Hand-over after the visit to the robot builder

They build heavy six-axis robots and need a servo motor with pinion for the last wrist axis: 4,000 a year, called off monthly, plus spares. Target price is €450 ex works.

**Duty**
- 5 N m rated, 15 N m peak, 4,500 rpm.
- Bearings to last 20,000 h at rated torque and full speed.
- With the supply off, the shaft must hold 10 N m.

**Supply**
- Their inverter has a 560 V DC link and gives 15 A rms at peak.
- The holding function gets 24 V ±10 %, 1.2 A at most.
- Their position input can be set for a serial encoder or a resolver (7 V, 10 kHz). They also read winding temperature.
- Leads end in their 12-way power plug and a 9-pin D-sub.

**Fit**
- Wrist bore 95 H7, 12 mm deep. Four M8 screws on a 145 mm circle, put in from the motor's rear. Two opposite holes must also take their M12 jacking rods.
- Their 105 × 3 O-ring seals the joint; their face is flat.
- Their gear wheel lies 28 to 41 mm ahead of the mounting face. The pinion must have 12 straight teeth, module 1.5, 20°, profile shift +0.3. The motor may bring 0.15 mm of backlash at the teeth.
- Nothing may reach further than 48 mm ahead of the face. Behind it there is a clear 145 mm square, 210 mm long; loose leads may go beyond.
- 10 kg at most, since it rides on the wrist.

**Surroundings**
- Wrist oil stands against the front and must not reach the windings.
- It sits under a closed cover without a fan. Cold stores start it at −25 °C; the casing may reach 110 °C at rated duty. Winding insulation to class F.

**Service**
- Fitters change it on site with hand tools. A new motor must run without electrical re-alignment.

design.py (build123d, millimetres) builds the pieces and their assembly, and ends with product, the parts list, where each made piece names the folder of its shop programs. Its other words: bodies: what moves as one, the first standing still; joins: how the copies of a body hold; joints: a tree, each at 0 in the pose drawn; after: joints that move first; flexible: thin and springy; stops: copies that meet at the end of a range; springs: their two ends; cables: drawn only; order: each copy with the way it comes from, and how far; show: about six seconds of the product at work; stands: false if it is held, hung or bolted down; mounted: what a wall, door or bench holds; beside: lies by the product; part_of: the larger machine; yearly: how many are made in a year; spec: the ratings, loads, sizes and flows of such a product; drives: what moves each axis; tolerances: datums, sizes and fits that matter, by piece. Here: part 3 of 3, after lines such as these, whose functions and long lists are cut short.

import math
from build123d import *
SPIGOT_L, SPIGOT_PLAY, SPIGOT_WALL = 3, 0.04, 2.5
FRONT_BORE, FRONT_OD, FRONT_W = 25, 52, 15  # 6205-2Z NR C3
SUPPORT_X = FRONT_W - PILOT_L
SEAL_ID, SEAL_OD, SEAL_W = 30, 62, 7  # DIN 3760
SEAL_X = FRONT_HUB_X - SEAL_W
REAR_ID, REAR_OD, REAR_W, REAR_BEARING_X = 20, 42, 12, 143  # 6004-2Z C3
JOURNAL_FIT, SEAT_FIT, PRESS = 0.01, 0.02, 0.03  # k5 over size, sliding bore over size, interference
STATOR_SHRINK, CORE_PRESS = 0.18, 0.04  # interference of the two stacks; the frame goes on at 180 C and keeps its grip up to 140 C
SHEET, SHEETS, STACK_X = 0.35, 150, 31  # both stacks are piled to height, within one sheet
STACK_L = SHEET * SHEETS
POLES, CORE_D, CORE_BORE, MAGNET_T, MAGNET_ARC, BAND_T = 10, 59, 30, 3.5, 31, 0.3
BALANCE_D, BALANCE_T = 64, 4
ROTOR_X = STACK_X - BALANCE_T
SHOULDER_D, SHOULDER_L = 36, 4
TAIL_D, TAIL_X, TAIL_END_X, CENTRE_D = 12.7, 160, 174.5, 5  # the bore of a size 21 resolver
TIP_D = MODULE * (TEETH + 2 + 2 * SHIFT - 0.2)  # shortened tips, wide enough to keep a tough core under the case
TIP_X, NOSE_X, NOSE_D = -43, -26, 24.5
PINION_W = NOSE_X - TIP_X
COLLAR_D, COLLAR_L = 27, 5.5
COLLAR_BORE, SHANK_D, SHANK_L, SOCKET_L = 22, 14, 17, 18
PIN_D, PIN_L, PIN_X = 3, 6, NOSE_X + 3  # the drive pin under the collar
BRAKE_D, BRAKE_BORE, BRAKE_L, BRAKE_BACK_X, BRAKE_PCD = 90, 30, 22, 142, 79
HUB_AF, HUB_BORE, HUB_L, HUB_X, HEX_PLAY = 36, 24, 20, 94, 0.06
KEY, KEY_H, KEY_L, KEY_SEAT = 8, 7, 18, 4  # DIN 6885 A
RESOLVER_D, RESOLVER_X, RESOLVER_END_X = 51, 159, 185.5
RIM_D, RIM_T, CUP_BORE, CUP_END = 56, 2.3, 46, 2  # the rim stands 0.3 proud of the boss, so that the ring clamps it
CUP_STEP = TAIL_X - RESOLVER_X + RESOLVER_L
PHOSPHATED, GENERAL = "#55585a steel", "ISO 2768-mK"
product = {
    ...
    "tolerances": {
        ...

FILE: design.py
        "Shaft": {"general": GENERAL, "datums": [[SEAL_ID / 2 - 1.5, 0, SUPPORT_X], [(FRONT_BORE + JOURNAL_FIT) / 2, 0, 0]], "features": [
            {"at": [(FRONT_BORE + JOURNAL_FIT) / 2, 0, 0], "size": "js5", "ra": 0.4},
            {"at": [(REAR_ID + JOURNAL_FIT) / 2, 0, REAR_BEARING_X + REAR_W / 2], "size": "js5", "position": 0.015, "ra": 0.4},
            {"at": [-SHANK_D / 2, 0, NOSE_X + SOCKET_L / 2], "size": "JS6", "position": 0.015, "ra": 0.8},
            {"at": [-(COLLAR_BORE + PRESS) / 2, 0, NOSE_X + COLLAR_L / 2], "size": "js6"},
            {"at": [SEAL_ID / 2, 0, SEAL_X + SEAL_W / 2], "size": "h8", "position": 0.02, "ra": 0.4},
            {"at": [-(CORE_BORE + CORE_PRESS) / 2, 0, STACK_X + STACK_L / 2], "size": "js6", "position": 0.02},
            {"at": [-(HUB_BORE - SEAT_FIT) / 2, 0, HUB_X + HUB_L / 2], "size": "js6", "position": 0.02},
            {"at": [(TAIL_D - SEAT_FIT) / 2, 0, TAIL_X + 5], "size": "js6", "position": 0.02},
            {"at": [(SHANK_D + COLLAR_BORE) / 4, 0, PIN_X], "d": PIN_D, "size": [-0.02, 0]},
            *[{"at": [HUB_BORE / 2 - KEY_SEAT / 2, side * KEY / 2, HUB_X + HUB_L / 2], "place": 0.02} for side in (1, -1)],
            *[{"at": [-r, 0, x], "place": 0.08} for r, x in ((SHOULDER_D / 2 - 1, ROTOR_X), (HUB_BORE / 2 + 1, HUB_X), (REAR_ID / 2 + 1, REAR_BEARING_X), (TAIL_D / 2 + 1, TAIL_X))]]},
        "Pinion": {"general": GENERAL, "datums": [[-SHANK_D / 2 - 0.3, 0, 0], [-(SHANK_D + PRESS) / 2, 0, SHANK_L / 2]], "features": [
            {"at": [-(SHANK_D + PRESS) / 2, 0, SHANK_L / 2], "size": "js5", "ra": 0.4},
            {"at": [TIP_D / 2, 0, -PINION_W / 2], "size": "h9", "position": 0.03}]},
        "Collar": {"general": GENERAL, "datums": [[COLLAR_D / 2 - 1, 0, 0]], "features": [{"at": [COLLAR_BORE / 2, 0, COLLAR_L / 2], "size": "JS6"}]},
        "Balance plate": {"general": GENERAL, "datums": [[BALANCE_D / 2 - 5, 0, 0]], "features": [
            {"at": [CORE_BORE / 2, 0, BALANCE_T / 2], "size": "JS6"},
            {"at": [BALANCE_D / 2 - 5, 0, BALANCE_T], "place": 0.05}]},
        "Brake hub": {"general": GENERAL, "datums": [[-HUB_BORE / 2 - 2, 0, 0], [-HUB_BORE / 2, 0, HUB_L / 2]], "features": [
            {"at": [-HUB_BORE / 2, 0, HUB_L / 2], "size": "H7"},
            *[{"at": [0, side * HUB_AF / 2, HUB_L - 3], "place": 0.02} for side in (1, -1)],
            {"at": [-HUB_BORE / 2 - 2, 0, HUB_L], "place": 0.05}]},
        "Brake magnet body": {"general": GENERAL, "datums": [[BRAKE_BORE / 2 + 5, 0, BRAKE_L], [(BRAKE_D - SPIGOT_PLAY) / 2, 0, BRAKE_L - 2]], "features": [
            {"at": [(BRAKE_D - SPIGOT_PLAY) / 2, 0, BRAKE_L - 2], "size": "js7"},
            {"at": [BRAKE_BORE / 2, 0, BRAKE_L / 2], "size": "H8", "position": 0.03},
            {"at": [BRAKE_BORE / 2 + 5, 0, 0], "place": 0.05}]},
        "Resolver housing": {"general": GENERAL, "datums": [[RESOLVER_D / 2, 0, 0], [(RIM_D - SPIGOT_PLAY) / 2, 0, RIM_T / 2]], "features": [
            {"at": [(RIM_D - SPIGOT_PLAY) / 2, 0, RIM_T / 2], "size": "js7"},
            {"at": [CUP_BORE / 2, 0, CUP_STEP / 2], "size": "H7", "position": 0.02},
            {"at": [CUP_BORE / 2 - 1, 0, CUP_STEP], "place": 0.05}]},
    },
    "stands": False, "mounted": ["Front flange-1"], "beside": ["Hazard label-1"],
    "spec": {"grams": 8700, "volts": 400, "watts": 2400, "rpm": 4500, "celsius": [-25, 110], "mates": [["Front flange-1", "PCD 145"]],
             "loads": [{"joint": "shaft", "newton_metres": 15}, {"on": "Pinion-1", "newtons": 1800, "way": [0, 0, -1]}]},
}
